We make ground survey equipment and sell it from a catalogue to firms that test the soil of house plots.
They want a tracked, walk-behind rig that does automatic screw weight sounding with one operator.

1. Volume: 100 rigs a year.
2. Test to JIS A 1221, to 10 m depth, with 19 mm rods 750 mm long, M14 joints and the standard 33 mm screw point. Load steps run from 0.05 to 1 kN. Count half turns and log depth in 1 mm steps.
3. Turn the rod with up to 210 N m, and at 20 rpm or more in soft ground.
4. Withdraw rods with 1.5 kN, a rod's length in 10 s or less.
5. Test on 100 V AC from the customer's 1.6 kW portable generator (290 x 509 x 425 mm high, 21 kg), which rides along.
6. Travel at 2.5 km/h or more, climb a 15 degree loading ramp, and stop when the operator lets go. Mean ground pressure: 25 kPa at most.
7. Ready to travel: at most 1,250 mm wide, 2,200 mm long and 500 kg. Never higher than 1,950 mm.
8. Stand level on ground that falls 1 in 25 in any direction.
9. The sounding equipment must come off the carrier and break down, with hand tools, into loads of 60 kg or less for two people.
10. Carry at least 24 rods, and hold the customer's 24 mm parasol pole.
11. One stop button cuts the test drives. Nothing may then drop or restart by itself.
12. Work outdoors in rain and mud, from 0 to 45 °C.

Our shop turns, mills, welds, and cuts and forms sheet and tube. Suppliers offer castings, forgings, mouldings, gears, heat treatment, coating, rubber parts, circuit boards and standard drives.

The designer's answer:

**Letting a weight follow the rod**

The standard asks for a load that stays on the rod while the ground gives way, sometimes suddenly. A driven feed would have to chase the rod each time it drops. A dead weight follows by itself. So the machinery that turns and lifts the rod becomes the weight: a carriage on an upright column, trimmed with three removable steel slabs. I estimate it at 108 kg, or 1.06 kN. The lift motor holds back the surplus, and more of it for the smaller steps.

Stroke comes from the rod. 750 mm plus room to part a joint gives 793 mm, which leaves 43 mm for a 20 mm threaded stub.

The lift must raise the carriage and pull 1.5 kN, so 2.56 kN. A 12-tooth sprocket climbs a fixed number 50 roller chain on the column. Its pitch radius is 30.3 mm. A 0.37 kW motor gives 2.5 N m through 40/24 gears and a 25:1 planetary reducer, 41.7:1 in all: 2.5 x 41.7 / 0.0303 = 3.44 kN, or about 2.95 kN after losses. That is 15 % in hand. One sprocket turn is 190.5 mm, so a 2,000-line encoder on its shaft reads 0.095 mm a line.

Motor and reducer in line would be simpler. But with the sprocket on the centre line, the motor's end would then stand 392 mm out, and the controller's wall is at 333 mm. The carriage would strike it on the way down. Three spur gears of module 1.5 fold the motor back over the reducer instead. Two one-way clutches in the last gear let the carriage rest on the rod while the motor runs back. That shaft carries 4.2 N m and each clutch takes 9, so the second is a spare.

The rod stands 272 mm ahead of the column's centre and the chain 63 mm behind it. With the whole 2.56 kN taken at the rod, the carriage tips with 2.56 x 0.335 = 0.86 kN m. Eight eccentric cam followers hold it, in rows 288 mm apart; four bear at a time, at about 1.5 kN each. They run on two steel bars welded to a 100 x 100 x 3 column. Welding pulls such bars out of line, so their outer faces are milled afterwards, to 158 mm over both. Their seats are 25 mm wide under 32 mm bars, which keeps the fillets off the running faces. The column is weakest at its 80 mm wide hand holes. There 2.56 kN x 272 mm = 696 N m on 16,800 mm³ gives 41 MPa in bending, without counting the bars.

**Holding a muddy rod at 210 N m**

Friction jaws are the usual thought. At the rod's 9.5 mm radius, 210 N m is 22 kN. With a friction of 0.15 the jaws would need 147 kN of squeeze. I use a positive grip: three 12 mm balls drop into grooves in the rod, held in by a sprung sleeve that the operator pushes down 10 mm. Each ball puts 8 kN or more on its groove, so the rods are quenched and tempered 42CrMo4, and the sleeve is case-hardened.

A second 0.37 kW motor with a 60:1 gearbox drives the hollow chuck shaft by chain, 13 to 22 teeth, so 101.5:1. That gives 210 N m up to 14 rpm. Above it the power is constant: about 144 N m at 20 rpm and 115 N m at 25. The small sprocket carries 210 x 13/22 = 124 N m through one-way clutches rated at 85 N m. One would fail, so there are two. The chain pulls 3.8 kN, only 14 mm from the gearbox's nose.

I measure load in the chuck, not from the lift motor's torque, since guide drag would spoil the latter. Rod thrust passes through the angular contact bearings into a gauged ring under the housing's cap. The gearmotor stands on a tube with a waist 1 mm thick. The torque puts 124,000 / (2π x 39.5² x 1) = 13 MPa of shear on it, which four gauges read; they are wired so that the chain's bending cancels. A proximity switch counts half turns from two marks on the sprocket's hub.

**A carrier for soft plots**

At the 500 kg limit, 100 mm wide tracks with 802 mm on the ground would press with 31 kPa. Tracks of 160 mm bring that to 19 kPa. On the ramp, slope and a tenth for rolling take 1.76 kN. At 2.5 km/h that is 1.2 kW at the tracks, or some 1.75 kW from the generator at 70 % efficiency. It has 1.6. So the carrier gets its own 2.6 kW petrol engine, with a belt and a transaxle. The engine's 6.9 N m through 34.9:1 leave 215 N m for the sprockets, and the ramp needs 151. The travel lever must be held; let go, it opens the clutch and a spring applies the brake.

The rod passes through a notch in the deck's nose, ahead of the chassis but 156 mm inside the front feet. The pull thus presses the rig onto its feet: 1.35 kN of the 1.5 goes to the front pair. Four folding screw jacks do the levelling. A corner can drop 1,659 / 25 = 66 mm below the opposite one, and the screws reach 80 mm down.

**Making a hundred a year**

At this volume I avoid moulds and casting patterns. Frames are S235 plate and tube, cut by laser or sawn, welded and powder coated. Covers are 1.5 to 2 mm DC01 sheet, mostly with folded edges for stiffness. The gear case is milled from an aluminium block, which puts the motor and reducer seats in one piece. The chain sprockets are C45, one piece with their hubs, with induction-hardened teeth and bores ground last. Engine, transaxle, tracks, jack screws, motors, reducer, inverters and bearings are bought.

The generator feeds two inverters and a 24 V supply: 2 x 370 / 0.7 + 100 = about 1.2 kW at most. The lift only trims the load while the chuck turns, so in use it is less. One thick cable runs in a free loop from the cabinet to the carriage. The bridge signals are amplified beside the chuck, and run on in screened twisted pairs, since they share the cable with the motor cores.

On the control board the contactor's plain plug would also fit the printer's and display's sockets, 113 and 92 mm away, and there feed the coil past the stop button. The signal plug would fit the chuck inverter's socket, which would put 24 V on the torque signal's return. So these five plugs must be coded, each with a key that only its own socket is cut for; the keys aren't in the model yet.

Assembly starts with chassis, wheels and engine, then deck and jacks. Column and chain follow. The carriage frame slides down the column onto a stop plate, and stays there when the lift unit comes off for service. Lift and chuck units are built on the bench and clamped on, and the slabs are hung on. Controller, generator and rods come last.

**Against the brief**

- 100 a year: met in the choice of processes; hours not costed.
- Sounding: stroke, rods, 10 m depth with 14 of them, the count of half turns and 1 mm depth steps are met. The load steps are to be tested: at 0.05 kN seal and bearing drag matter most, and 1 kN rests on the carriage's estimated weight.
- Turning: 210 N m missed for now. The drive gives it up to 14 rpm, but the rods' joints would yield; 20 rpm met, at about 144 N m.
- Withdrawal: 1.5 kN met. At an estimated 110 mm/s, 750 mm takes 7 s.
- Supply: about 1.2 of 1.6 kW, but not yet shown in kVA. Inverters draw their current in peaks, so it must be worked out from their data and tried on the generator. The generator has its own tray.
- Travel: 103 rpm x 0.54 m a turn = 3.3 km/h and 19 kPa met, and so is stopping when the lever is let go. The ramp is met in torque; balance and braking on it are to be tested.
- Width: 1,132 mm from tray straps to jack handles, met. Length: 1,902 mm with the feet wound up and folded, met. Height: 1,729 mm with the carriage at the top, 1,809 on fully extended jacks, met.
- Mass: to be tested. I estimate 430 kg, but a count piece by piece comes nearer 480, close to the limit of 500, so the first rig must be weighed.
- Levelling: met on firm ground, 80 mm against 66. Where a foot sinks further than the 14 mm between them, timber blocks carried on the deck go under it.
- Breaking down: once the handle is drawn and the carriage frame slid off, column with base is the heaviest load, at an estimated 46 kg; to be weighed.
- Rods and parasol: 28 rods in the holder and one in the chuck, and a 25 mm socket, met.
- Stop: the button is to drop a self-holding contactor and close the lift's spring brake, and only the start switch to restore power. The model has the leads but no circuit to prove it. That must be drawn, with a start switch that springs back, and tested.
- Rain, mud and 0 to 45 °C: missed. The printer's door has no seal in the model, and rain can run in there towards live parts. A foam strip 5 mm wide round its edge has 3,200 mm². At 15 kPa it would push the door open with 48 N x 98 mm = 4.7 N m, and the two hinges hold only 0.7. So the seal and a catch that squeezes it must be worked out together before release, and the rig then tested. Heat is open too: the cabinet's losses at 45 °C must be set against the fan's air.

Two weak spots remain. The chuck has no slip clutch; the controller stops it at 210 N m. With a friction of 0.2 that puts 61 kN and 109 N m on the 11 mm relief of the M14 joints, about 970 MPa. At 19 mm, 42CrMo4 may yield from 750, so relief and steel must change before release. The balls' grooves will wear, and need a life test.

design.py (build123d, millimetres) builds the pieces and their assembly, and ends with product, the parts list, where each made piece names the folder of its shop programs. Part 1 of 6:

FILE: design.py
"""Tracked automatic screw weight sounding rig. +x is the vehicle's left, +y its rear; the origin is on the floor under the column."""

import itertools
import math
from functools import cache

from build123d import *


CUT = Mode.SUBTRACT
LEFT, RIGHT, REAR, FRONT, UP, DOWN = (1, 0, 0), (-1, 0, 0), (0, 1, 0), (0, -1, 0), (0, 0, 1), (0, 0, -1)
SIDES = (1, -1)
PITCH = {3: 0.5, 4: 0.7, 5: 0.8, 6: 1, 8: 1.25, 10: 1.5, 12: 1.75, 14: 2, 16: 2, 20: 2.5}
SHEET, TUBE_WALL, KNOB_THREAD = 1.5, 2, 36
KEY_PLAY = 0.1
TAP_PILOT = 3.3  # for ST4.2 tapping screws

# Undercarriage: places are (y, z)
TRACK_X, TRACK_W, BAND, LUG = 240, 160, 12, 14
IDLER, IDLER_R = (-130, 110), 84
ROLLER_R, ROLLER_Z = 50, 76
ROCKER, ROCKER_ARM = (268, 118), 153
TAIL_ROLLER, TAIL_SHAFT = (672, ROLLER_Z), (615, 147.5)
SPROCKET, SPROCKET_R, SPROCKET_TEETH = (745, 175), 80, 9
SPROCKET_PHASE = 15
ROLLERS = [(ROCKER[0] - ROCKER_ARM, ROLLER_Z), (ROCKER[0] + ROCKER_ARM, ROLLER_Z), TAIL_ROLLER]
HUB_L, HUB_D, AXLE_L, FORK_T = 108, 52, 116, 8
AXLE_SCREW_X, AXLE_GROOVE = 144, 15  # a set screw in a groove keeps each idler's axle in the beam
CHEEK_X, CHEEK_T, CHASSIS_TOP = 145, 6, 345
RAIL_X, RAIL, RAIL_Y = 120, 50, (-70, 640)
BEAM, BEAM_HALF, TENSION_X = 40, 180, 62
DECK_BOLTS = [(-133, 300), (525, 300)]
GEARBOX_BOLTS = [(SPROCKET[0] + a, SPROCKET[1] + b) for a in (-30, 30) for b in (-36, 36)]
CRANK, GEARBOX_IN, BELT_X = (790, 457), (805, 255), -108
CRANK_PULLEY_R, GEARBOX_PULLEY_R, GEARBOX_RATIO, FINAL_WHEEL_R = 26, 56, 18, 88
V_TOP, V_HIGH, V_GROOVE, V_SLOPE = 9.7, 8, 11, math.tan(math.radians(17))  # XPZ belt in ISO 4183 SPZ grooves
BELT_IDLER, IDLER_SLIDE = (745, 392), (718, 783)  # on the slack span; its slide takes up 26 of belt and gives 17 for fitting
PULLEY_GUARD_X, PULLEY_GUARD_SCREWS = -143, [(-123, 895), (-95, 895)]
ENGINE_BOLTS = [(x, CRANK[0] + y) for x in (-40, 40) for y in (-81, 81)]
BELT_GUARD_SCREWS = [(y, 322) for y in (780, 830)]
ARMS_X, ARM_END = {"steering": (60, -60), "travel": (22,), "shift": (-22,)}, (915, 272)  # the transaxle's arms
CABLE_HOLES, CABLE_HOLE_D = [(x, ARM_END[0]) for arms in ARMS_X.values() for x in arms], 24
BAR_D, BAR_WALL, BAR_BEND, BAR_X, BAR_BOLTS = 27, 2.4, 70, 250, [(900, 240), (900, 310)]
CROSS_BAR = (965, 755)

# Deck, jacks, trays and rod holder
DECK, DECK_T, DECK_TUBE, DECK_WALL, DECK_HALF, DECK_Y = 380, 3, 32, 3, 365, (-404, 1066)
NOTCH_Y, WELL_Y, WELL_X = -190, 632, 235
EYE_Y = (DECK_Y[0] + 135, DECK_Y[1] - 135)
JACK_X, LEG_D, LEG_Z = 335, 48, (225, 432)
LEG_PIVOT, LEG_LOCK, LEG_RING = (47, 422), (47, 318), (135, 469)  # from the leg's axis toward the deck, and height
RING_D, RING_BORE = 52, 36
STEM_D, STEM_PITCH, STEM_L, STEM_FOOT, NUT_H = 34, 6, 400, 12, 30
NUT_NECK, KEEPER_Z = 20, 9  # the nut hangs in the leg by its neck
FOOT_TURN, NUT_TURN = (-18, -33, -29, -10), (62, 12, 12, 30)
TRAY_Z, TRAY_T = 400, 2
CONTROL_TRAY, GENERATOR_TRAY = (-690, -280, -145, 345), (-690, -380, 410, 978)
RACK_TOP = 900
TIE_LOOP, HOLDER_LOOP, TOOL_RAIL, ENGINE_GUARD = (8, 56, 42, 20), (6, 80, 26, 12), (10, 220, 75, 20), (12, 460, 190, 25)  # bar, width, height, bend radius
HOLDER_X, HOLDER_T = (255, 350), 2
HOLDER_SLOPE, LOW_SLOPE = 45, 27.5
HOLDER_FOOT, LOW_RIM = (590, 395), (215, 562)

# Tester: base and column
BASE_HALF, BASE_TUBE, BASE_Y = 217, 60, (-390, 245)
BASE_TOP, TESTER_H = DECK + BASE_TUBE, 1300
BASE_X = BASE_HALF - BASE_TUBE / 2
BASE_SCREW, BASE_PIN_Y, BRACKET_BOLT_X = (BASE_X, 72), -360, 250
COLUMN, COLUMN_TOP, CAP_T = 100, DECK + TESTER_H, 6
COLUMN_BOLTS = [(x, y) for x in (-30, 30) for y in (-30, 30)]
GUIDE_W, GUIDE_H, GUIDE_T, GUIDE_Z = 32, 29, 14, (452, 1625)  # the rollers stay 17 inside the bars' ends
SEAT_W, GUIDE_STOCK = 25, 16  # the seat is narrower than the bar, so that their fillets lie off the running faces
SHOE_T, SHOE_SCREWS = 4, [(COLUMN / 2 + GUIDE_H + 7, s * 11) for s in SIDES]
HANDLE_D, HANDLE_L, HANDLE_Z = 22, 460, 1659
CHAIN_P, CHAIN_ROLLER, CHAIN_PLATE, CHAIN_INSIDE = 15.875, 10.16, 15, 9.53  # ISO 606 10A (number 50) roller chain
CHAIN_Y, CHAIN_LINKS = 62.7, 61
RIVET_D, RIVET_L, ANCHOR_X, CHAIN_NOTCH, CHAIN_BACK = 5.08, 21.8, 11.5, 13.5, 74  # the chain's longest pins pass the anchors' cheeks, the lift base and its cover
ROD_Y, ROD_D, ROD_L, ROD_THREAD, ROD_STUB = -272, 19, 750, 14, 20  # JIS A 1221 rod
LEAD_ROD_L, POINT_L = 225, 200

# Carriage: heights count from the top of its frame
CARRIAGE_Z, LIFT_RANGE = 940, (-350, 443)
FRAME_X, FRAME_T, END_T, FRAME_H, FRAME_Y = 105, 25, 20, 100, (-385, 170)
TOWER_HALF, TOWER_T, TOWER_TOP, TOWER_IN = 52, 5, 265, 54
FOLLOWER_D, FOLLOWER_Z = 26, (-63, 225)
FOLLOWER_Y = (GUIDE_W + FOLLOWER_D) / 2 + 0.1
FOLLOWER_COLLAR, FOLLOWER_STUD, FOLLOWER_PITCH, SLEEVE_NUT = 13, 23, 1.25, (12.8, 14, 17, 8)  # the nut's sleeve and reach, its hexagon and height
BLOCK_T, BLOCK_RELIEF, PAD_BORE, PAD_SHIM, PAD_PLAY = 20, (38, 5), 16, 2, 0.25  # 0 to 4 of shims under each pad take up what the welded frame is off
PLATE_T, CLAMP_X, CLAMP_Y = 8, FRAME_X + FRAME_T / 2, (-285, 23)
SIDE_WEIGHT, SIDE_WEIGHT_Y, SIDE_SLOT, SIDE_GRIP = (325, 108, 40), -160, 70, 135
FRONT_WEIGHT, FRONT_SLOT, FRONT_GRIP = (270, 92, 35), 92, 120
WEIGHT_SCREW_Z, GRIP_PITCH, BOW_PITCH = -48, 72, 100
LAMP_AT, HOOK_SCREWS = (85, 160), [(x, -15) for x in (-85, -35)]

# Chuck unit
MOTOR_AT = (-29, -130)  # 36 links of chain go round both sprockets
DRIVE_TEETH, CHUCK_TEETH, DRIVE_CHAIN_Z, TOOTH_T = 13, 22, -32, 8
BALL_D, BALL_R, BALL_Z, BALL_ANGLES = 12, 13, 136, (60, 180, 300)
NOSE_D, LOCK_BORE, LOCK_GROOVE, SLEEVE_GUIDE = 35.95, 36.05, 12.2, 64
STACK_Z, WAVE_H, STOP_RING, STOP_RING_H = -10, 2, (67.8, 63.5), 1.8  # the bearings' shoulder, the room of the wave washer, and the ring round it
ROD_TOP, GROOVE_FROM, SLEEVE_TRAVEL, PIN_Z = 237, 60, 10, 170
SPRING_D, SPRING_WIRE, SPRING_L, SPRING_FREE = 48, 2.5, 26, 48
TORQUE_TOP, MOTOR_Z, MOTOR_NOSE = 72, 92, -18
WAIST_D, WAIST_Z = 80, (32, 48)
HOUSING_D = 125
LEAD_SEAT, LEAD_Z, LEAD_BORE, LEAD_RISE = (7.8, 9), 49.5, 5, 13  # the load cell's lead: its grommet's seat, under the cap's skirt, and the bore that rises from there
GUARD_X, GUARD_Y, GUARD_D, GUARD_BEND, GUARD_FOOT_Y = 90, -228, 14, 28, (-335, -255)
CASE_X, CASE_Y, CASE_DEPTH = (-82, 70), (-345, -62), 92
CASE_SCREWS = [(x, y) for x in (CASE_X[0] - 12, CASE_X[1] + 12) for y in (-295, -90)]
BOW_AT, CHUCK_PLATE_SCREW_Y, COUNTER_HOLE = (116, -188), -75, (98, -195)
BOX_X, BOX_AT, BOX = 58, (-129, 260), (94, 160, 65)
AMPLIFIER, AMPLIFIER_AT = (70, 76), 27
EARTH = {"box": (-30, -60), "cover": (20, 30), "floor": (34, 130), "top": (110, -110), "front": (-90, 60), "side": (45, 270)}  # a stud in each panel
AMPLIFIER_PLUGS = {"bridges": [(-26, -25), (-12, -25)], "counter": (1, -25), "link": (13, -25), "signal": (26.5, -25)}

# Lift unit: places are (y, z)
LIFT_TEETH, LIFT_REDUCER, MODULE, BACKLASH = 12, 25, 1.5, 0.12
PINION_TEETH, IDLER_TEETH, GEAR_TEETH, IDLER_ANGLE = 24, 60, 40, 57
LIFT_R = LIFT_TEETH * CHAIN_P / math.tau
LIFT_AXIS = (CHAIN_Y + LIFT_R, 60)
IDLER_GAP, PINION_GAP = MODULE * (GEAR_TEETH + IDLER_TEETH) / 2, MODULE * (IDLER_TEETH + PINION_TEETH) / 2
LIFT_IDLER = (LIFT_AXIS[0] + IDLER_GAP * math.cos(math.radians(IDLER_ANGLE)), LIFT_AXIS[1] + IDLER_GAP * math.sin(math.radians(IDLER_ANGLE)))
LIFT_MOTOR, SPEED_ENCODER = (LIFT_IDLER[0], LIFT_IDLER[1] + PINION_GAP), (173.4, 88)
ENCODER_SLIDE = 1.2  # each way in its slots, to tension the belt
MOTOR_PULLEY_R, ENCODER_PULLEY_R, PINION_HUB = 18.85, 9.3, 24  # 60 and 30 teeth of 2 mm pitch
GEAR_CASE_X, GEAR_CASE_T, GEAR_CASE_WALL, LIFT_Y, LIFT_TOP = -165, 55, 10, (56, 194), 250
GEAR_X, PULLEY_X, LIFT_LEFT, LIFT_SPLIT = -155, -137, 188.5, 124
LID_SCREWS = [(y, z) for y in (70, 180) for z in (15, 243)]
GEAR_CASE_FEET = [(GEAR_CASE_X + 28, y) for y in (95, 155)]
MOTOR_D, MOTOR_FLANGE, MOTOR_SPIGOT, MOTOR_PCD, MOTOR_SHAFT = 120, 90, 60, 75, (11, 23, 4)  # IEC 60072 frame 63, B14 C90; the shaft's diameter, length and key
REDUCER_L, REDUCER_SPIGOT, REDUCER_PCD = 84, 60, 70
BRACKET_X, BRACKET_T, BRACKET_FEET_Y = GEAR_CASE_X + GEAR_CASE_T + REDUCER_L, 12, (84, 104, 124)
SENSOR_X, SENSOR_T, SENSOR_FEET_Y, LIMIT_Z, LIMIT_SCREWS_Y = 22, 10, (85, 115), (19, 102), (68, 80)
BAY_Y, SEAL_T, COVER_LAP, HOOD_PLAY = 137, 1.5, 12, 1.5  # the wall behind the sprocket's bay; the cover's seal on the gear case, and its lap over it
CASE_SHEET_SCREWS = [(x, z) for x in (GEAR_CASE_X - 4, GEAR_CASE_X + GEAR_CASE_T - 5) for z in (26, 126, 226)]
COVER_SCREWS_X, COVER_SCREWS_Y, FRONT_SCREWS_X, HOOD_SCREWS_X, HOOD_SCREW_Z = (-90, 160), (72, 172), (145, 175), (122, 172), 114
MAIN_PLUG, LINK_PLUG, LIFT_BOW, LAMP_HOLE = (-30, 88), (160, 88), (125, 98), (140, 176)
LINK_FLANGE, LINK_PITCH, LINK_NOSE, LINK_L = 35, 27, 20, 62  # MIL-DTL-5015 box socket, shell 18
CORD_SCREW, PLUG_CAP, SOCKET_CAP, DUST_CAP = (178, 56), (142, -25, 34), (96, 60), (36, 16)
CHAIN_Z = CARRIAGE_Z + LIFT_AXIS[1] - 27 * CHAIN_P
CHAIN_ENDS = [(CHAIN_Y, CHAIN_Z + k * CHAIN_P) for k in (0, CHAIN_LINKS)]

# Controller: 448 over its handles, 349.5 deep, 459 high with the lid on
CONTROL_AT, CONTROL, CONTROL_RIM = (-497, 95, TRAY_Z + TRAY_T + 10), (328, 340, 390), 20
TOP_PLAY, PANEL_RAISE, PANEL_DROP, GASKET_T = 1.4, 8, 62, 1
TOP_TAPE, FRONT_TAPE = 2, 9  # the free thickness of the foam seals, which are squeezed by 30 %
DOOR, DOOR_AT = (140, 190), (62, 195)
BUTTONS = [(x, y) for x in (-125, -80) for y in (20, -28, -76)] + [(-72, -124), (-20, -124)]
STOP_BUTTON, KEYPAD, DISPLAY, AERIAL, LEVEL = (-125, -124), (-105, 100), (55, 40), (58, -88), (88, -138)
BOARD, BOARD_AT = (160, 110), (-72, 100)
BOARD_PLUGS = {"supply": (-60, -44), "printer": (-38, -44), "display": (-16, -44), "inverters": [(14, -44), (50, -44)], "contactor": (70, -10), "main": (34, 44), "signal": (64, 44), "keypad": (-30, 44), "buttons": (-70, 0)}
UNITS = {"inverter": (130, 68, 128), "supply": (100, 40, 90), "contactor": (80, 45, 78)}
UNIT_AT = {"inverter": [(85, -115), (85, -30)], "supply": [(-85, -115)], "contactor": [(95, 50)]}
FAN, FAN_AT, FAN_PITCH = 80, (-80, -22), 71.5
INLET, OUTLET = (60, 110), (60, 220)
BREAKER, BREAKER_AT, BREAKER_PITCH, BREAKER_WINDOW, DATA_SOCKET = (50, 84, 62), (-40, 215), 66, (36, 46), (-40, 120)  # beside the plugs
GENERATOR, GENERATOR_AT = (290, 509, 425), (-535, 694, TRAY_Z + TRAY_T)


# ---------------------------------------------------------------- features


def polar(radius, angle, about=(0, 0)):
    return (about[0] + radius * math.cos(math.radians(angle)), about[1] + radius * math.sin(math.radians(angle)))


def circle_of(count, diameter, start=0, about=(0, 0)):
    return [polar(diameter / 2, start + 360 * k / count, about) for k in range(count)]


def corners(width, height, about=(0, 0)):
    return [(about[0] + a * width / 2, about[1] + b * height / 2) for a, b in ((-1, -1), (1, -1), (1, 1), (-1, 1))]


def box_of(u0, u1, v0, v1, radius=0):
    return [(u0, v0, radius), (u1, v0, radius), (u1, v1, radius), (u0, v1, radius)]


def prism(outline, depth, plane=Plane.XY, mode=Mode.ADD):
    """Extrudes a polygon; a third number at a corner is its radius."""
    with BuildSketch(plane) as sketch:
        Polygon(*[p[:2] for p in outline], align=None)
        for u, v, *radius in outline:
            if radius and radius[0]:
                fillet(sketch.vertices().sort_by_distance((u, v, 0))[0], radius[0])
    extrude(sketch.sketch, depth, dir=plane.z_dir, mode=mode)


def block(x0, x1, y0, y1, z0, z1, radius=0, mode=Mode.ADD):
    prism(box_of(x0, x1, y0, y1, radius), z1 - z0, Plane.XY.offset(z0), mode)


def discs(diameter, places, depth, plane=Plane.XY, mode=Mode.ADD):
    with BuildSketch(plane) as sketch:
        with Locations(*places):
            Circle(diameter / 2)
    extrude(sketch.sketch, depth, dir=plane.z_dir, mode=mode)


def holes(diameter, places, plane=Plane.XY, reach=800):
    discs(diameter, places, 2 * reach, plane.offset(-reach), CUT)


def slots(length, width, places, depth, plane=Plane.XY, angle=0, mode=CUT):
    with BuildSketch(plane) as sketch:
        with Locations(*places):
            SlotOverall(length, width, rotation=angle)
    extrude(sketch.sketch, depth, dir=plane.z_dir, mode=mode)


def turned(profile, place=Location(), mode=Mode.ADD):
    """Revolves (diameter, z) points about the z axis of a place."""
    plane = Plane(place)
    with BuildSketch(Plane(plane.origin, plane.x_dir, -plane.y_dir)) as sketch:
        Polygon(*[(d / 2, z) for d, z in profile], align=None)
    revolve(sketch.sketch, Axis(plane.origin, plane.z_dir), mode=mode)


def tube_profile(outside, inside, z0, z1, edge=0.0):
    if not edge:
        return [(inside, z0), (outside, z0), (outside, z1), (inside, z1)]
    return [(inside, z0), (outside - 2 * edge, z0), (outside, z0 + edge), (outside, z1 - edge), (outside - 2 * edge, z1), (inside, z1)]


def drilled(diameter, depth, mouths, inward):
    """Blind holes that end in the drill's point."""
    for mouth in mouths:
        turned([(0, 0), (diameter, 0), (diameter, depth), (0, depth + 0.3 * diameter)], aim(mouth, inward), CUT)


def tapped(size, depth, mouths, inward):
    """Blind threads; the tap drill goes three pitches deeper."""
    core, deep = size - PITCH[size], depth + 3 * PITCH[size]
    for mouth in mouths:
        turned([(0, 0), (size, 0), (size, depth), (core, depth), (core, deep), (0, deep + 0.3 * core)], aim(mouth, inward), CUT)


def countersunk(size, mouths, inward, through):
    """Seats for ISO 10642 screws."""
    head, clear = 2.24 * size + 0.2, round(1.1 * size, 1)
    for mouth in mouths:
        turned([(0, 0), (head, 0), (clear, (head - clear) / 2), (clear, through), (0, through)], aim(mouth, inward), CUT)


def box_tube(width, height, wall, length):
    block(-width / 2, width / 2, -height / 2, height / 2, 0, length, 2 * wall)
    block(wall - width / 2, width / 2 - wall, wall - height / 2, height / 2 - wall, 0, length, wall, CUT)


def bend_radius(thickness):
    return thickness if thickness < 6 else 8


def fold(line, thickness, length, plane):
    """Sheet bent along a line of (u, v) points; the metal lies to the left of the line."""
    points, radius = [Vector(p) for p in line], bend_radius(thickness)
    ways = [(b - a).normalized() for a, b in zip(points, points[1:])]
    near, far = [], []
    for point, before, after in zip(points, [ways[0], *ways], [*ways, ways[-1]]):
        turn, middle = before.cross(after).Z, before + after
        other = point + Vector(-middle.Y, middle.X) * (thickness / (1 + before.dot(after)))
        near.append((point.X, point.Y, abs(turn) > 1e-6 and radius + thickness * (turn > 0)))
        far.append((other.X, other.Y, abs(turn) > 1e-6 and radius + thickness * (turn < 0)))
    prism(near + far[::-1], length, plane)


def tray(outline, thickness, walls):
    """A sheet on z = 0 with walls bent up. The outline runs anticlockwise; walls gives an edge's height, or its line of (outward, up) points."""
    points, count, setback = [Vector(p[:2]) for p in outline], len(outline), 2 * thickness
    ways = [(points[(k + 1) % count] - points[k]).normalized() for k in range(count)]
    inward, floor = [Vector(-w.Y, w.X) for w in ways], []
    for k in range(count):
        before, after = setback * ((k - 1) % count in walls), setback * (k in walls)
        slide = (before - after * inward[k].dot(inward[k - 1])) / ways[k].dot(inward[k - 1])
        floor.append(points[k] + inward[k] * after + ways[k] * slide)
    prism([(p.X, p.Y) for p in floor], thickness)
    for k, wall in walls.items():
        line = wall if isinstance(wall, list) else [(0, wall)]
        meets = [(k + step) % count in walls for step in (-1, 1)]
        start, end = floor[k] + ways[k] * 0.5 * meets[0], floor[(k + 1) % count] - ways[k] * 0.5 * meets[1]
        plane, length = Plane(end - inward[k] * setback, -inward[k], -ways[k]), (end - start).length
        fold([(-setback - 2, 0), (0, 0), *line], thickness, length, plane)
        top = line[0][1] - (setback + 0.5) * (len(line) > 1)
        for met, other, offset in zip(meets, (k - 1, (k + 1) % count), (length, -thickness - 0.3)):
            if met and abs(ways[k].dot(ways[other])) < 1e-6:  # the wall runs on to close its corner
                prism(box_of(-thickness, 0, setback + 0.5, top), thickness + 0.3, plane.offset(offset))


def bent(diameter, points, radius, wall=0):
    """Rod or tube bent through points."""
    with BuildLine() as path:
        FilletPolyline(*points, radius=radius)
    with BuildSketch(Plane(points[0], z_dir=Vector(points[1]) - Vector(points[0]))) as section:
        Circle(diameter / 2)
        if wall:
            Circle(diameter / 2 - wall, mode=CUT)
    sweep(section.sketch, path.wire())


def wraps(circles):
    """For a band anticlockwise round (u, v, radius) circles: the angles at which it meets and leaves each."""
    leave = [math.degrees(math.atan2(b[1] - a[1], b[0] - a[0]) - math.acos((a[2] - b[2]) / math.dist(a[:2], b[:2]))) for a, b in zip(circles, circles[1:] + circles[:1])]
    return [(leave[k - 1], leave[k - 1] + (leave[k] - leave[k - 1]) % 360) for k in range(len(circles))]


def hull(circles, depth, plane=Plane.XY, grow=0, mode=Mode.ADD):
    """Extrudes the outline of a taut band round circles."""
    spans = [[polar(c[2] + grow, angle, c) for angle in (a, (a + b) / 2, b)] for c, (a, b) in zip(circles, wraps(circles))]
    with BuildSketch(plane) as sketch:
        with BuildLine():
            for span, following in zip(spans, spans[1:] + spans[:1]):
                ThreePointArc(*span)
                Line(span[2], following[0])
        make_face()
    extrude(sketch.sketch, depth, dir=plane.z_dir, mode=mode)


def toothed(count, flank, depth, plane=Plane.XY):
    """A wheel with a tooth on +x. flank: (radius, half angle of the tooth) from root to tip, joined by arcs three points at a time."""
    with BuildSketch(plane) as sketch:
        with BuildLine():
            for middle in (360 * k / count for k in range(count)):
                rising, falling = [polar(r, middle - a) for r, a in flank], [polar(r, middle + a) for r, a in flank[::-1]]
                for side_ in (rising, falling):
                    for k in range(0, len(flank) - 2, 2):
                        ThreePointArc(*side_[k : k + 3])
                ThreePointArc(rising[-1], polar(flank[-1][0], middle), falling[0])
                ThreePointArc(falling[-1], polar(flank[0][0], middle + 180 / count), polar(flank[0][0], middle + 360 / count - flank[0][1]))
        make_face()
    extrude(sketch.sketch, depth, dir=plane.z_dir)


def spur_teeth(count, width):
    """Involute teeth, 20 degrees."""
    pitch, involute = MODULE * count / 2, lambda a: math.tan(a) - a
    base, root, tip = pitch * math.cos(math.radians(20)), pitch - 1.25 * MODULE, pitch + MODULE
    half = lambda r: math.degrees((math.pi * MODULE / 2 - BACKLASH) / (2 * pitch) + involute(math.radians(20)) - involute(math.acos(min(base / r, 1))))
    toothed(count, [(r, half(r)) for r in (root, pitch - 0.2 * MODULE, tip)], width)


def chain_radius(count):
    return CHAIN_P / 2 / math.sin(math.pi / count)


def chain_tip(count):
    return chain_radius(count) + 4.5


def chain_teeth(count, tip_land):
    """Sprocket teeth for the number 50 chain, with a gap on +x."""
    pitch_radius, tip, seat = chain_radius(count), chain_tip(count), CHAIN_ROLLER / 2 + 0.2
    turned(tube_profile(2 * tip, 0, 0, TOOTH_T))
    reach = math.radians(180 / count) - tip_land / 2 / tip
    with BuildSketch() as gaps:
        with BuildSketch(mode=Mode.PRIVATE) as gap:
            with BuildLine():
                low = [polar(seat, angle, (pitch_radius, 0)) for angle in (110, 180, 250)]
                high = [polar(tip + 0.3, math.degrees(reach) * way) for way in (1, -1)]
                ThreePointArc(*low)
                Polyline(low[2], high[1], (tip + 5, 0), high[0], low[0])
            make_face()
        with PolarLocations(0, count):
            add(gap.sketch)
    extrude(gaps.sketch, TOOTH_T, mode=CUT)


def keyway(width, reach, z0, z1):
    """DIN 6885 keyway on +x."""
    block(0, reach, -(width + KEY_PLAY) / 2, (width + KEY_PLAY) / 2, z0, z1, mode=CUT)


def aim(point, way, across=None):
    """The place at a point whose z axis points a given way."""
    way = Vector(way).normalized()
    return Plane(point, across or (REAR if abs(way.X) > 0.9 else Vector(LEFT) - way * way.X), way).location


def side(x, y=0, z=0):
    """Upright and lengthwise: the piece's x is rearward, its y upward, its z to the left."""
    return aim((x, y, z), LEFT, REAR)


def facing(y, x=0, z=0):
    """Upright and crosswise: the piece's x is to the left, its y upward, its z forward."""
    return aim((x, y, z), FRONT, LEFT)


def both(x, thickness, y=0, z=0):
    """A lengthwise plate on each side, its inner face at x."""
    return [side(x, y, z), side(-x - thickness, y, z)]


def out(x, y, z, way=1):
    """Upright on each side, pointing outward (or inward)."""
    return [aim((s * x, y, z), (s * way, 0, 0), (0, s * way, 0)) for s in SIDES]


# ---------------------------------------------------------------- standard parts

HEADS = {"cap": {3: 5.5, 4: 7, 5: 8.5, 6: 10, 8: 13, 10: 16}, "pan": {3: (5.6, 2.4), 4: (8, 3.1), 4.2: (8, 3.4), 6: (12, 4.6)}}
HEXAGONS = {8: (13, 5.3, 6.8), 10: (16, 6.4, 8.4), 12: (18, 7.5, 10.8), 16: (24, 10, 14.8)}  # across flats, head, nut


def hexagon(flats, z0, z1, mode=Mode.ADD):
    prism(circle_of(6, flats / math.cos(math.pi / 6)), z1 - z0, Plane.XY.offset(z0), mode)


def shank(size, length):
    return [(size, -length + 0.12 * size), (0.77 * size, -length), (0, -length)]


@cache
def make_screw(kind, size, length):
    with BuildPart() as p:
        if kind == "hex":
            turned([(0, 0), (size, 0), *shank(size, length)])
            hexagon(HEXAGONS[size][0], 0, HEXAGONS[size][1])
        elif kind == "cap":
            head = HEADS["cap"][size]
            turned([(0, size), (0.9 * head, size), (head, 0.9 * size), (head, 0), (size, 0), *shank(size, length)])
            hexagon(0.8 * size, 0.45 * size, size, CUT)
        elif kind == "flat":
            turned([(0, 0), (2.24 * size, 0), (size, -0.62 * size), *shank(size, length)])
            hexagon(0.6 * size, -0.4 * size, 0, CUT)
        elif kind == "set":
            turned([(0, 0), (size, 0), *shank(size, length)])
            hexagon(0.5 * size, -0.4 * size, 0, CUT)
        else:
            head, high = HEADS["pan"][size]
            tip = [(size, 0.8 * size - length), (0.2 * size, -length), (0, -length)] if kind == "tapping" else shank(size, length)
            turned([(0, high), (0.6 * head, high), (head, 0.5 * high), (head, 0), (size, 0), *tip])
            for a, b in ((0.25, 0.05), (0.05, 0.25)):
                block(-a * head, a * head, -b * head, b * head, 0.5 * high, high, mode=CUT)
    return p.part


@cache
def make_nut(size, flats=None, height=None):
    with BuildPart() as p:
        hexagon(flats or HEXAGONS[size][0], 0, height or HEXAGONS[size][2])
        holes(size, [(0, 0)])
    return p.part


@cache
def make_ring(outside, inside, height):
    """Washers, seals, clutches, pins, springs, spacers and stock tube."""
    with BuildPart() as p:
        turned(tube_profile(outside, inside, 0, height))
    return p.part


@cache
def make_race(bore, outside, width, inner):
    """One ring of a rolling bearing."""
    split = bore + 0.32 * (outside - bore)
    with BuildPart() as p:
        turned(tube_profile(split, bore, 0, width) if inner else tube_profile(outside, split + 0.1, 0, width, 0.3))
    return p.part


@cache
def make_key(width, height, length):
    """DIN 6885 A."""
    with BuildPart() as p:
        slots(length, width, [(0, 0)], height, mode=Mode.ADD)
    return p.part


@cache
def make_tube(width, height, wall, length):
    with BuildPart() as p:
        box_tube(width, height, wall, length)
    return p.part


@cache
def make_flat(width, height, thickness, radius=0):
    with BuildPart() as p:
        block(-width / 2, width / 2, -height / 2, height / 2, 0, thickness, radius)
    return p.part


@cache
def make_bow(diameter, pitch, height, thread):
    """A bow handle, tapped at both ends."""
    with BuildPart() as p:
        rise = height - diameter / 2
        bent(diameter, [(-pitch / 2, 0, 0), (-pitch / 2, 0, rise), (pitch / 2, 0, rise), (pitch / 2, 0, 0)], 1.4 * diameter)
        discs(thread, [(-pitch / 2, 0), (pitch / 2, 0)], 14, mode=CUT)
    return p.part


@cache
def make_grommet():
    with BuildPart() as p:
        turned([(8, -2), (12, -2), (14, -0.6), (14, 0), (12, 0), (12, SHEET), (16, SHEET), (16, SHEET + 2), (8, SHEET + 2)])
    return p.part


@cache
def make_cable_bush(hole, wall=PLATE_T):
    with BuildPart() as p:
        turned([(hole - 4, 0), (hole + 0.5, 0), (hole + 0.5, wall), (hole + 4, wall), (hole + 4, wall + 2), (hole - 4, wall + 2)])
    return p.part


@cache
def make_bulkhead(thread, body, height, tail, bore=0):
    """A round socket or gland: its body on z = 0, its thread through the panel."""
    with BuildPart() as p:
        turned([(0, -tail), (thread, -tail), (thread, 0), (body + 6, 0), (body + 6, 3), (body, 3), (body, 0.45 * height), (body + 3, 0.45 * height), (body + 3, 0.8 * height), (body - 4, height), (0, height)])
        if bore:
            holes(bore, [(0, 0)])
    return p.part


# ---------------------------------------------------------------- undercarriage

TRACK_PATH = [(*IDLER, IDLER_R), (*TAIL_ROLLER, ROLLER_R), (*SPROCKET, SPROCKET_R)]
FORK_X = TRACK_X + AXLE_L / 2
SHAFT_HALF = FORK_X + FORK_T + 0.5


@cache
def make_chassis_cheek():
    with BuildPart() as p:
        prism([(-70, 85, 5), (640, 85, 5), (655, 105, 5), (815, 105, 40), (935, 215, 20), (935, CHASSIS_TOP), (-160, CHASSIS_TOP), (-160, 270, 15), (-70, 170, 20)], CHEEK_T)
        for y0, y1 in ((-10, 220), (300, 480)):
            prism(box_of(y0, y1, 175, 305, 30), CHEEK_T, mode=CUT)
        holes(25.2, [ROCKER, TAIL_SHAFT])
        holes(30, [SPROCKET])
        holes(11, DECK_BOLTS + GEARBOX_BOLTS)
        holes(9, BAR_BOLTS)
        holes(6, BELT_GUARD_SCREWS)
        block(SPROCKET[0] - 15, SPROCKET[0] + 15, 60, SPROCKET[1], 0, CHEEK_T, mode=CUT)  # the transaxle comes up through this slot
    return p.part


@cache
def make_chassis_rail():
    with BuildPart() as p:
        box_tube(RAIL, RAIL, 3, RAIL_Y[1] - RAIL_Y[0])
        holes(25.2, [(IDLER[1] - ROCKER[1], ROCKER[0] - RAIL_Y[0])], Plane.YZ)
    return p.part


@cache
def make_tension_bar():
    with BuildPart() as p:
        half = RAIL_X - RAIL / 2
        block(-half, half, -20, 20, 0, 20)
        holes(16, [(s * TENSION_X, 0) for s in SIDES])
    return p.part


@cache
def make_cross_shaft():
    with BuildPart() as p:
        turned(tube_profile(25, 0, -SHAFT_HALF, SHAFT_HALF, 1))
        for s in SIDES:
            tapped(12, 26, [(0, 0, s * SHAFT_HALF)], (0, 0, -s))
    return p.part


@cache
def make_engine_plate():
    with BuildPart() as p:
        block(-CHEEK_X - CHEEK_T, CHEEK_X + CHEEK_T, WELL_Y + 10, 935, 0, 6, 5)
        block(BELT_X - 16, BELT_X + 16, IDLER_SLIDE[0] - 28, 875, 0, 6, 8, CUT)
        holes(9, ENGINE_BOLTS)
        holes(CABLE_HOLE_D, CABLE_HOLES)
        holes(6, PULLEY_GUARD_SCREWS)
    return p.part


@cache
def make_idler_bracket():  # its slot sets the belt's tension
    with BuildPart() as p:
        (y0, y1), z = IDLER_SLIDE, BELT_IDLER[1]
        prism([(y0 - 16, CHASSIS_TOP + 6), (y1 + 16, CHASSIS_TOP + 6), (y1 + 16, z + 16, 8), (y0 - 16, z + 16, 8)], 6)
        slots(y1 - y0 + 11, 11, [((y0 + y1) / 2, z)], 6)
    return p.part


@cache
def make_pulley_guard():
    with BuildPart() as p:
        fold([(906, CHASSIS_TOP), (880, CHASSIS_TOP), (880, 215), (845, 180), (795, 180)], SHEET, 61, Plane.XY)
        holes(6.6, [(y, x - PULLEY_GUARD_X) for x, y in PULLEY_GUARD_SCREWS], Plane.XZ.offset(-CHASSIS_TOP), 5)
    return p.part


@cache
def make_idler_beam():
    with BuildPart() as p:
        block(-BEAM / 2, BEAM / 2, -BEAM / 2, BEAM / 2, -BEAM_HALF, BEAM_HALF)
        for s in SIDES:
            drilled(20, 50, [(0, 0, s * BEAM_HALF)], (0, 0, -s))
            discs(8, [(0, s * AXLE_SCREW_X)], 12, Plane.YZ.offset(-BEAM / 2), CUT)
        holes(17, [(0, s * TENSION_X) for s in SIDES], Plane.YZ)
    return p.part


@cache
def make_wheel_hub():  # seats for two 6004 bearings
    with BuildPart() as p:
        half = HUB_L / 2
        end = [(36, half - 12), (41.98, half - 12), (41.98, half - 0.5), (43, half), (HUB_D - 2, half), (HUB_D, half - 1), (HUB_D, 26), (HUB_D + 3, 26)]
        turned(end + [(d, -z) for d, z in end[::-1]])
    return p.part


def axle_end(reach):
    return [(25, HUB_L / 2 - 12), (20.01, HUB_L / 2 - 12), (20.01, HUB_L / 2), (19.96, HUB_L / 2 + 1.5), (19.96, reach - 0.8), (18.4, reach), (0, reach)]


@cache
def make_roller_axle():
    with BuildPart() as p:
        end = axle_end(AXLE_L / 2)
        turned(end + [(d, -z) for d, z in end[::-1]])
        for s in SIDES:
            tapped(12, 20, [(0, 0, s * AXLE_L / 2)], (0, 0, -s))
    return p.part


@cache
def make_idler_axle():
    end, groove, root = HUB_L / 2 - 0.5, AXLE_SCREW_X - TRACK_X, axle_end(TRACK_X - BEAM_HALF + 48)
    with BuildPart() as p:
        turned([*root[:2], (20.01, end - 0.5), (19, end), (0, end), *[(d, -z) for d, z in root[::-1]]])
        turned(tube_profile(21, AXLE_GROOVE, groove - 4.2, groove + 4.2), mode=CUT)
        tapped(10, 20, [(0, 0, end)], DOWN)
    return p.part


def make_idler_collar():  # between the beam and the inner bearing
    return make_ring(26, 20.2, TRACK_X - HUB_L / 2 - BEAM_HALF)


def dished_wheel(radius, rim):
    turned([(HUB_D - 0.09, 0.5), (HUB_D + 1, 0), (2 * radius - 2, 0), (2 * radius, 1), (2 * radius, 19), (2 * radius - 2, 20), (2 * (radius - rim), 20), (2 * (radius - rim) - 6, 12), (HUB_D - 0.09, 12)])


@cache
def make_roller_wheel():
    with BuildPart() as p:
        dished_wheel(ROLLER_R, 8)
    return p.part


@cache
def make_idler_wheel():
    with BuildPart() as p:
        dished_wheel(IDLER_R, 9)
        for middle in range(18, 360, 72):
            prism([(*polar(35, middle), 7), (*polar(69, middle - 27), 6), (*polar(70, middle), 40), (*polar(69, middle + 27), 6)], 20, mode=CUT)
    return p.part


@cache
def make_rocker_plate():
    with BuildPart() as p:
        drop = ROLLER_Z - ROCKER[1]
        with BuildSketch():
            with BuildLine():
                ends = [[polar(23, 90 + s * a, (-s * ROCKER_ARM, drop)) for a in (33, 123, 205)] for s in SIDES]
                ThreePointArc(ends[0][0], (0, 34), ends[1][0])
                ThreePointArc(ends[0][2], (0, -32), ends[1][2])
                for end in ends:
                    ThreePointArc(*end)
            make_face()
        extrude(amount=FORK_T)
        holes(38.2, [(0, 0)])
        holes(13, [(s * ROCKER_ARM, drop) for s in SIDES])
    return p.part


NIPPLE_Z = TRACK_X - CHEEK_X - CHEEK_T - 1


@cache
def make_rocker_boss():
    with BuildPart() as p:
        turned(tube_profile(38, 25.15, 0, 154))
        discs(6, [(0, NIPPLE_Z)], 19, Plane.XZ.offset(-19), CUT)
    return p.part


@cache
def make_grease_nipple():
    with BuildPart() as p:
        turned([(0, -6), (6, -6), (6, 0), (6.5, 3), (4.5, 4), (4.5, 6), (6.5, 7.5), (6.5, 9), (4, 10.5), (0, 10.5)])
        hexagon(7, 0, 3)
    return p.part


@cache
def make_tail_plate():
    with BuildPart() as p:
        hull([(0, 0, 38), (TAIL_ROLLER[0] - TAIL_SHAFT[0], TAIL_ROLLER[1] - TAIL_SHAFT[1], 24), (45, 8, 22)], FORK_T)
        holes(25.2, [(0, 0)])
        holes(13, [(TAIL_ROLLER[0] - TAIL_SHAFT[0], TAIL_ROLLER[1] - TAIL_SHAFT[1])])
    return p.part


@cache
def make_track_sprocket():
    with BuildPart() as p:
        toothed(SPROCKET_TEETH, [(SPROCKET_R, 9), (SPROCKET_R + 6, 7), (SPROCKET_R + 11, 3.5)], 15)
        holes(45.2, [(0, 0)])
        holes(22, circle_of(SPROCKET_TEETH, 116, 180 / SPROCKET_TEETH))
    return p.part


SPROCKET_HUB = (-36, 12)  # short enough to come off its shaft inside the tail plate


@cache
def make_sprocket_hub():
    inner, outer = SPROCKET_HUB
    with BuildPart() as p:
        turned([(25, inner), (52, inner), (54, inner + 1), (54, -7.5), (45, -7.5), (45, outer - 1), (43, outer), (25, outer)])
        keyway(8, 15.8, inner, outer)
    return p.part


def track_stations():
    """The places of the links along the band, each with its x outward; the first lies on a tooth of the sprocket."""
    circles = [(u, v, r + BAND / 2) for u, v, r in TRACK_PATH[2:] + TRACK_PATH[:2]]
    angles, legs = wraps(circles), []
    for k, (circle, (a, b)) in enumerate(zip(circles, angles)):
        following = circles[(k + 1) % 3]
        legs += [(circle, a, math.radians(b - a) * circle[2], True), (circle, b, math.dist(polar(circle[2], b, circle), polar(following[2], b, following)), False)]
    total = sum(leg[2] for leg in legs)
    count = round(total / (math.tau * circles[0][2] / SPROCKET_TEETH))
    for k in range(2 * count):
        run = (math.radians((SPROCKET_PHASE - angles[0][0]) % 360) * circles[0][2] + k * total / count / 2) % total
        for circle, angle, length, curved in legs:
            if run <= length:
                angle += math.degrees(run / circle[2]) * curved
                yield Location((*polar(run * (not curved), angle + 90, polar(circle[2], angle, circle)), 0), angle)
                break
            run -= length


@cache
def make_track():
    half = TRACK_W / 2
    with BuildPart() as lug:
        prism([(4, -13), (4, 13), (BAND / 2 + LUG, 7), (BAND / 2 + LUG, -7)], 44, Plane.XY.offset(-22))
        for s in SIDES:
            with BuildSketch(Plane.YZ.offset(0)) as wing:
                Polygon((-8, s * 21), (8, s * 21), (24, s * (half - 1)), (8, s * (half - 1)), align=None)
            extrude(wing.sketch, BAND / 2 + LUG - 3, dir=LEFT)
            prism([(-4, -11), (-4, 11), (-24, 5), (-24, -5)], 12, Plane.XY.offset(s * 17 - 6))  # guide horn
    stations = list(track_stations())
    with BuildPart() as p:
        hull(TRACK_PATH, TRACK_W, Plane.XY.offset(-half), BAND)
        hull(TRACK_PATH, TRACK_W, Plane.XY.offset(-half), mode=CUT)
        with Locations(*stations[::2]):
            Box(24, 32, 18, mode=CUT)
        add([place * solid for place in stations[1::2] for solid in lug.solids()])
    return p.part


@cache
def make_transaxle():
    with BuildPart() as p:
        hull([(*SPROCKET, FINAL_WHEEL_R + 6), (*GEARBOX_IN, 50)], 160, Plane.YZ.offset(-80))
        discs(60, [SPROCKET], 2 * CHEEK_X, Plane.YZ.offset(-CHEEK_X))
        for x in (-CHEEK_X, CHEEK_X - 16):
            prism(box_of(SPROCKET[0] - 44, SPROCKET[0] + 44, SPROCKET[1] - 50, SPROCKET[1] + 50, 12), 16, Plane.YZ.offset(x))
            discs(10, GEARBOX_BOLTS, 16, Plane.YZ.offset(x), CUT)
        for x in (x for arms in ARMS_X.values() for x in arms):
            block(x - 8, x + 8, 840, ARM_END[0] + 10, ARM_END[1] - 10, ARM_END[1], 3)
        holes(25.1, [SPROCKET], Plane.YZ)
        discs(17.1, [GEARBOX_IN], 110, Plane.YZ.offset(-80), CUT)
        hull([(*SPROCKET, FINAL_WHEEL_R + 2), (*GEARBOX_IN, 14)], 26, Plane.YZ.offset(-13), mode=CUT)
    return p.part


@cache
def make_transaxle_shaft():  # with its key and the blank of its final wheel
    with BuildPart() as p:
        wheel = [(2 * FINAL_WHEEL_R, 0.5 - TRACK_X), (2 * FINAL_WHEEL_R, 12.8 - TRACK_X), (25, 12.8 - TRACK_X)]
        collar, end = SPROCKET_HUB[0], SPROCKET_HUB[1] - 0.5
        turned([(0, 0.5 - TRACK_X), *wheel, (25, collar - 7), (29, collar - 7), (29, collar), (24.98, collar), (24.98, end), (0, end)])
        block(8, 15.5, -4, 4, collar + 3, end - 3)
        discs(10, [(0, 0)], 24, Plane.XY.offset(end - 24), CUT)
    return p.part


@cache
def make_pulley_shaft(radius, shaft, length, pinion=0):  # a shaft with its V pulley
    with BuildPart() as p:
        outside, floor, half = 2 * (radius + V_HIGH), 2 * (radius + V_HIGH - V_GROOVE), V_TOP / 2 - V_GROOVE * V_SLOPE
        turned([(0, -10), (outside, -10), (outside, -V_TOP / 2), (floor, -half), (floor, half), (outside, V_TOP / 2), (outside, 10), (shaft, 10), (shaft, length), (0, length)])
        if pinion:
            discs(pinion, [(0, 0)], 25.6, Plane.XY.offset(-BELT_X - 12.8))
    return p.part


@cache
def make_belt(circles, thickness, width):
    with BuildPart() as p:
        hull(list(circles), width, Plane.XY.offset(-width / 2), thickness)
        hull(list(circles), width, Plane.XY.offset(-width / 2), mode=CUT)
    return p.part

@cache
def make_v_belt():
    circles = [(*CRANK, CRANK_PULLEY_R), (*BELT_IDLER, CRANK_PULLEY_R), (*GEARBOX_IN, GEARBOX_PULLEY_R)]
    spans, foot = wraps(circles), V_TOP / 2 - V_HIGH * V_SLOPE
    with BuildPart() as p:
        for k, (circle, (a, b)) in enumerate(zip(circles, spans)):
            following = circles[(k + 1) % len(circles)]
            for angle in (a, b):
                with BuildSketch(Plane((*polar(circle[2], angle, circle), 0), (*polar(1, angle), 0), (*polar(1, angle + 90), 0))) as section:
                    Polygon((0, -foot), (V_HIGH, -V_TOP / 2), (V_HIGH, V_TOP / 2), (0, foot), align=None)
                if angle == a:
                    revolve(section.sketch, Axis((*circle[:2], 0), UP), b - a)
                else:
                    extrude(section.sketch, math.dist(polar(circle[2], b, circle), polar(following[2], b, following)))
    return p.part


@cache
def make_belt_guard():
    with BuildPart() as p:
        front = IDLER_SLIDE[0] - 42
        tray([(front + 30, 305), (850, 305), (880, 362), (880, 505), (front, 505), (front, 362)], SHEET, dict.fromkeys((2, 3, 4), 72))
        holes(6.6, BELT_GUARD_SCREWS)
    return p.part


@cache
def make_engine():
    y, z = CRANK[0], CRANK[1] - CHASSIS_TOP - 6
    with BuildPart() as p:
        block(-55, 55, y - 95, y + 95, 0, 14, 10)
        hull([(y - 25, 55, 42), (y + 25, 55, 42), (y, z + 10, 68)], 150, Plane.YZ.offset(-75))
        for k in range(7):  # cooling fins
            prism(box_of(-62, 62, -48, 48, 10), 4, Plane(aim((0, *polar(62 + 9 * k, 35, (y, z))), (0, *polar(1, 35)))))
        prism(box_of(-45, 45, -36, 36, 10), 100, Plane(aim((0, *polar(40, 35, (y, z))), (0, *polar(1, 35)))))
        turned([(0, 0), (200, 0), (200, 36), (180, 48), (160, 48), (150, 70), (0, 70)], side(75, y, z))
        slots(30, 6, [Location((*polar(56, a, (y, z)), 0), a) for a in range(0, 360, 20)], 4, Plane.YZ.offset(141))
        block(-85, 20, y - 150, y - 10, 175, 295, 25)  # air cleaner
        block(30, 150, y - 152, y - 20, 195, 335, 18)  # fuel tank, in the open beside the hood
        turned([(0, 335), (40, 335), (40, 341), (56, 341), (56, 355), (50, 359), (0, 359)], Pos(90, y - 86))  # filler cap
        block(-40, 110, y + 5, y + 100, 200, 300, 14)  # silencer
        block(-30, 70, y - 60, y + 40, 150, 205)
        holes(8, ENGINE_BOLTS, reach=14)
        discs(18.1, [(y, z)], 60, Plane.YZ.offset(-75), CUT)
    return p.part


# ---------------------------------------------------------------- handlebar


def handlebar_line(s):
    foot = s * (CHEEK_X + CHEEK_T + BAR_D / 2)
    return [(foot, 900, 215), (foot, 900, 470), (s * BAR_X, 900, 690), (s * BAR_X, 1020, 810), (s * BAR_X, 1210, 810)]


@cache
def make_handlebar(s):
    with BuildPart() as p:
        bent(BAR_D, handlebar_line(s), BAR_BEND, BAR_WALL)
        holes(9, BAR_BOLTS, Plane.YZ)
    return p.part


@cache
def make_handlebar_plug():  # the bolts clamp through it
    with BuildPart() as p:
        discs(22, [(0, 0)], 120)
        holes(9, [(0, z - handlebar_line(1)[0][2]) for _, z in BAR_BOLTS], Plane.YZ)
    return p.part


PANEL_SCREWS_X, PANEL_TOP, REST_X, REST_FOOT, REST_LEAN, REST_L = (-120, 0, 120), 835, 85, 1005, 16, 193
REST_Z, PANEL_REAR, REST_PLATE, STAY_X = PANEL_TOP + 5, 1045, (-35, 35, 983, 1040), 48
REST_TOP = polar(REST_L, 90 + REST_LEAN, (REST_FOOT, REST_Z))
REST_SCREWS = corners(48, 30, (0, 1015))
LEVER_X, LEVER_Z, LEVER_PIN, LEVER_SWING, LEVER_SCREW = {"travel": 200, "shift": -150, "throttle": -202}, 811, 22, (12, 82), 17
LEVER_REST = {"travel": LEVER_SWING[0], "shift": sum(LEVER_SWING) / 2, "throttle": LEVER_SWING[0]}  # let go, neutral and idle
LEVER_SCREWS = [(x + s * LEVER_SCREW, LEVER_Z) for x in LEVER_X.values() for s in SIDES]


@cache
def make_cross_bar():
    with BuildPart() as p:
        turned(tube_profile(BAR_D, BAR_D - 12, BAR_D / 2 - BAR_X, BAR_X - BAR_D / 2))
        discs(6, [(0, x) for x in PANEL_SCREWS_X], 9, Plane.YZ.offset(-BAR_D / 2), CUT)
    return p.part


@cache
def make_handlebar_panel():
    with BuildPart() as p:
        front = CROSS_BAR[0] - BAR_D / 2 - 2
        fold([(PANEL_REAR, 790), (PANEL_REAR, PANEL_TOP), (front + 28, PANEL_TOP), (front, PANEL_TOP - 32), (front, 730)], 2, 460, Plane.XY.offset(-230))
        holes(6.6, [(CROSS_BAR[1], x) for x in PANEL_SCREWS_X], Plane.YZ.offset(front), 10)
        holes(6.6, [(y, s * REST_X + x) for s in SIDES for x, y in REST_SCREWS], Plane.XZ.offset(-PANEL_TOP), 10)
        holes(5.5, [(z, x) for x, z in LEVER_SCREWS], Plane.YZ.offset(PANEL_REAR), 10)
        holes(22.3, [(LEVER_Z, 0)], Plane.YZ.offset(PANEL_REAR), 10)  # IEC 60947-5-1 D22
    return p.part


@cache
def make_rest_stay():  # welded on the cross bar, it carries a leg of the rest through the panel
    (x0, _, y0, y1), (y, z), top = REST_PLATE, CROSS_BAR, PANEL_TOP - 2
    with BuildPart() as p:
        fold([(STAY_X, z - 23), (STAY_X, top), (x0, top)], 6, y1 - y, Plane.XZ.offset(-y1))
        prism([(y, top), (y0, top), (y0, top - 18), (y, top - 40)], 2 * STAY_X, Plane.YZ.offset(-STAY_X), CUT)
        prism([(y1, top - 22), (y + 28, z - 23), (y1, z - 23)], 2 * STAY_X, Plane.YZ.offset(-STAY_X), CUT)
        holes(BAR_D + 0.2, [CROSS_BAR], Plane.YZ)
        holes(6, REST_SCREWS, Plane.XY.offset(top), 10)
    return p.part


@cache
def make_rest_foot():
    with BuildPart() as p:
        block(*REST_PLATE, 0, REST_Z - PANEL_TOP, 5)
        holes(6.6, REST_SCREWS)
    return p.part


@cache
def make_rest_leg():
    with BuildPart() as p:
        box_tube(25, 25, 2, REST_L + 20)
        for z, keep in ((10, Keep.TOP), (REST_L + 10, Keep.BOTTOM)):
            split(bisect_by=Plane((0, 0, z), z_dir=(math.sin(math.radians(REST_LEAN)), 0, math.cos(math.radians(REST_LEAN)))), keep=keep)
    return p.part


@cache
def make_rest_screw():
    with BuildPart() as p:
        turned([(0, 8), (26, 8), (30, 6), (30, 2), (14, 0), (10, 0), *shank(10, 45)])
    return p.part


@cache
def make_rest_bar():  # long tools lie on it, and the column when it is unbolted and strapped down
    with BuildPart() as p:
        fold([(-145, 0), (152, 0), (152, 42)], 5, 45, Plane.XY.offset(-22.5))
        holes(10, [(115, 0)], Plane.XZ, 10)
    return p.part


@cache
def make_grip():
    with BuildPart() as p:
        turned([(0.97 * BAR_D, 0), (42, 0), (42, 6), (34, 9), (36, 60), (34, 112), (28, 120), (0, 120), (0, 115), (0.97 * BAR_D, 115)])
    return p.part


@cache
def make_lever_base():
    """The housing of a cable lever: x is downward, y rearward. The ends of its slot stop the lever."""
    pin, (low, high) = (0, LEVER_PIN), LEVER_SWING
    with BuildPart() as p:
        block(-16, 16, 0, 4, -24, 24)
        prism([(-16, 0), (16, 0), (16, 38, 10), (-16, 38, 10)], 16, Plane.XY.offset(-8))
        prism([polar(4, low - 90, pin), polar(50, low, polar(4, low - 90, pin)), polar(50, high, polar(4, high + 90, pin)), polar(4, high + 90, pin)], 8.4, Plane.XY.offset(-4.2), CUT)
        discs(20.4, [pin], 8.4, Plane.XY.offset(-4.2), CUT)
        discs(8, [pin], 16, Plane.XY.offset(-8))
        holes(5.5, [(0, s * LEVER_SCREW) for s in SIDES], Plane.XZ)
    return p.part


@cache
def make_cable_lever(length, knob):
    with BuildPart() as p:
        discs(20, [(0, 0)], 8, Plane.XY.offset(-4))
        block(0, length - 10, -4, 4, -4, 4)
        turned([(0, 0.6 * length), (13, 0.6 * length), (knob, length - 10), (knob - 6, length), (0, length)], aim((0, 0, 0), LEFT))
        holes(8.1, [(0, 0)])
    return p.part


@cache
def make_clutch_lever():
    with BuildPart() as p:
        turned(tube_profile(39, BAR_D, 0, 26))
        prism([(-17, 0), (-17, 26), (-44, 34, 10), (-62, 90, 40), (-70, 150, 3), (-78, 148, 3), (-72, 80, 40), (-62, 5, 12), (-50, -14, 4), (-30, -14, 4)], 14, Plane.YZ.offset(-7))
    return p.part


# ---------------------------------------------------------------- deck

TUBE_Z = DECK - DECK_T - DECK_TUBE / 2
EDGE_X = DECK_HALF - DECK_TUBE
JACKS = [Location((s * JACK_X, y, 0), turn) for y, turn in ((DECK_Y[0] - LEG_D / 2, 0), (DECK_Y[1] + LEG_D / 2, 180)) for s in SIDES]
PIN_HEADS = [at * aim((math.copysign(12.5, -at.position.X * at.position.Y), 0, 0), (-at.position.X * at.position.Y, 0, 0)) for at in JACKS]  # on the outer side


@cache
def make_deck_plate():
    with BuildPart() as p:
        half = [(CHEEK_X, NOTCH_Y), (CHEEK_X, DECK_Y[0]), (DECK_HALF - 3, DECK_Y[0]), (DECK_HALF - 3, DECK_Y[1]), (WELL_X, DECK_Y[1]), (WELL_X, WELL_Y)]
        prism(half + [(-x, y) for x, y in half[::-1]], DECK_T)
        for s in SIDES:
            block(s * 300 - 33, s * 300 + 33, 730, DECK_Y[1] - DECK_TUBE, 0, DECK_T, 4, CUT)
            holes(13, [(s * BASE_SCREW[0], BASE_SCREW[1])])
            holes(9, [(s * BASE_X, BASE_PIN_Y), (s * BRACKET_BOLT_X, BASE_PIN_Y)])
    return p.part


@cache
def make_deck_tab():
    with BuildPart() as p:
        prism([(-25, -25, 10), (25, -25, 10), (25, 74), (-25, 74)], 6)
        holes(11, [(0, 0)])
    return p.part


@cache
def make_pivot_lug():  # its flat top stops the folded leg
    with BuildPart() as p:
        rise = LEG_PIVOT[1] - DECK
        prism([(-22, -rise), (22, -rise), (22, LEG_PIVOT[0] - LEG_D / 2, 4), (-22, LEG_PIVOT[0] - LEG_D / 2, 22)], 12)
        holes(18.3, [(0, 0)])
    return p.part


@cache
def make_lock_lug():
    with BuildPart() as p:
        top = CHASSIS_TOP - LEG_LOCK[1]
        prism([(-18, -18, 17), (18, -18, 17), (18, top), (-18, top)], 12)
        holes(12.3, [(0, 0)])
    return p.part


@cache
def make_leg_tube():
    with BuildPart() as p:
        turned(tube_profile(LEG_D, 42, 0, LEG_Z[1] - LEG_Z[0]))
        discs(6.5, [(0, KEEPER_Z)], LEG_D, Plane.XZ.offset(-LEG_D), CUT)
    return p.part


@cache
def make_leg_lug():
    with BuildPart() as p:
        root = math.sqrt((LEG_D / 2) ** 2 - 6.5**2) - LEG_PIVOT[0]
        prism([(root, -26), (19, -19, 18), (19, 19, 18), (-12, 19, 10), (root, 8)], 6)
        holes(12.3, [(0, 0)])
    return p.part


@cache
def make_lifting_eye():
    with BuildPart() as p:
        prism([(-49, -80, 3), (49, -80, 3), (49, 50, 48), (-49, 50, 48)], 10)
        holes(40, [(0, 0)])
    return p.part


@cache
def make_stow_ring():  # holds the stem of the folded jack
    with BuildPart() as p:
        turned(tube_profile(RING_D, RING_BORE, -18, 18))
        discs(8, [(0, 0)], 30, Plane.YZ, CUT)
    return p.part


def hoop_line(width, height):
    return [(-width / 2, 0, 0), (-width / 2, 0, height), (width / 2, 0, height), (width / 2, 0, 0)]


@cache
def make_hoop(diameter, width, height, radius):
    with BuildPart() as p:
        bent(diameter, hoop_line(width, height), radius)
    return p.part


@cache
def make_wing_screw():
    with BuildPart() as p:
        turned([(0, 10), (12, 10), (16, 0), (8, 0), *shank(8, 13)])
        for s in SIDES:
            prism([(s * 4, 2), (s * 21, 9, 4), (s * 19, 22, 5), (s * 4, 9)], 3, Plane.XZ.offset(-1.5))
    return p.part


@cache
def make_lock_pin():
    with BuildPart() as p:
        turned([(0, 5), (18, 5), (18, 0), (12, 0), *shank(12, 36)])
    return p.part


@cache
def make_jack_stem():
    with BuildPart() as p:
        thread = [point for z in range(STEM_FOOT + STEM_PITCH, STEM_L - 5, STEM_PITCH) for point in ((STEM_D, z), (STEM_D, z + 2), (STEM_D - 5, z + 4))]
        turned([(26, 5), (46, 5), (STEM_D, STEM_FOOT), *thread, (STEM_D - 2, STEM_L), (26, STEM_L)])
        block(-70, 70, -70, 70, 0, 5, 16)
        holes(12, corners(96, 96))
    return p.part


@cache
def make_jack_nut():
    neck = [(41.7, 0), (41.7, KEEPER_Z - 3.1), (37.6, KEEPER_Z - 3.1), (37.6, KEEPER_Z + 3.1), (41.7, KEEPER_Z + 3.1), (41.7, NUT_NECK), (0, NUT_NECK)]
    with BuildPart() as p:
        turned([(0, 0), (44, 0), (50, 6), (50, NUT_H - 6), (52, NUT_H), *[(d, NUT_H + z) for d, z in neck]])
        turned([(0, -95), (12, -95), (15, -92), (13, -84), (16, -20), (16, 20), (13, 84), (15, 92), (12, 95), (0, 95)], aim((0, 0, NUT_H / 2), LEFT))
        holes(STEM_D, [(0, 0)])
    return p.part


@cache
def make_control_tray():
    x0, x1, y0, y1 = CONTROL_TRAY
    with BuildPart() as p:
        tray(box_of(x0, x1, y0, y1), TRAY_T, {0: 60, 1: 60, 2: 60, 3: 60})
        prism([(y0 + 55, 70), (y0 + 55, 26, 5), (y1 - 190, 26, 5), (y1 - 190, 70)], 4, Plane.YZ.offset(x0 - 1), CUT)
        prism([(y1 - 110, 70), (y1 - 110, 26, 5), (y1 - 35, 26, 5), (y1 - 35, 70)], 4, Plane.YZ.offset(x0 - 1), CUT)
    return p.part


@cache
def make_rack_tray(height):
    with BuildPart() as p:
        tray(box_of(*GENERATOR_TRAY), TRAY_T, dict.fromkeys(range(4), height))
    return p.part


# The holder's upper pocket slants at 45 degrees; places in it are (up the slope, across it)
def in_pocket(along, across):
    return polar(across, 90 - HOLDER_SLOPE, polar(along, 180 - HOLDER_SLOPE, HOLDER_FOOT))


POCKET_DEPTH, POCKET_FRONT, POCKET_REAR = 146, 565, 345
LOW_FOOT = (LOW_RIM[0] + LOW_RIM[1] - DECK, DECK)
HOLDER_INSIDE = HOLDER_X[1] - HOLDER_X[0] - 2 * HOLDER_T


@cache
def make_holder_side():
    with BuildPart() as p:
        prism([LOW_FOOT, (in_pocket(-2, 0)[0] - in_pocket(-2, 0)[1] + DECK + 4, DECK), (822, 600, 10), (822, 728, 15), (603, 734, 15), (603, 590), in_pocket(POCKET_REAR, POCKET_DEPTH + 4), in_pocket(POCKET_FRONT, -4), in_pocket(372, -4), (LOW_RIM[0] - 5, LOW_RIM[1])], HOLDER_T)
    return p.part


@cache
def make_holder_pocket():
    with BuildPart() as p:
        fold([(-HOLDER_T, POCKET_FRONT), (-HOLDER_T, -HOLDER_T), (305, -HOLDER_T)], HOLDER_T, HOLDER_INSIDE, Plane.XY)
    return p.part


@cache
def make_edge_trim(length):
    with BuildPart() as p:
        prism([(-4, -14), (-0.7, -14), (-1, 0), (1, 0), (0.7, -14), (4, -14), (4, 4, 3), (-4, 4, 3)], length)
    return p.part


@cache
def make_engine_hood():
    with BuildPart() as p:
        fold([(790, 704), (598, 655), (598, 430)], 2, 255, Plane.XY)
    return p.part
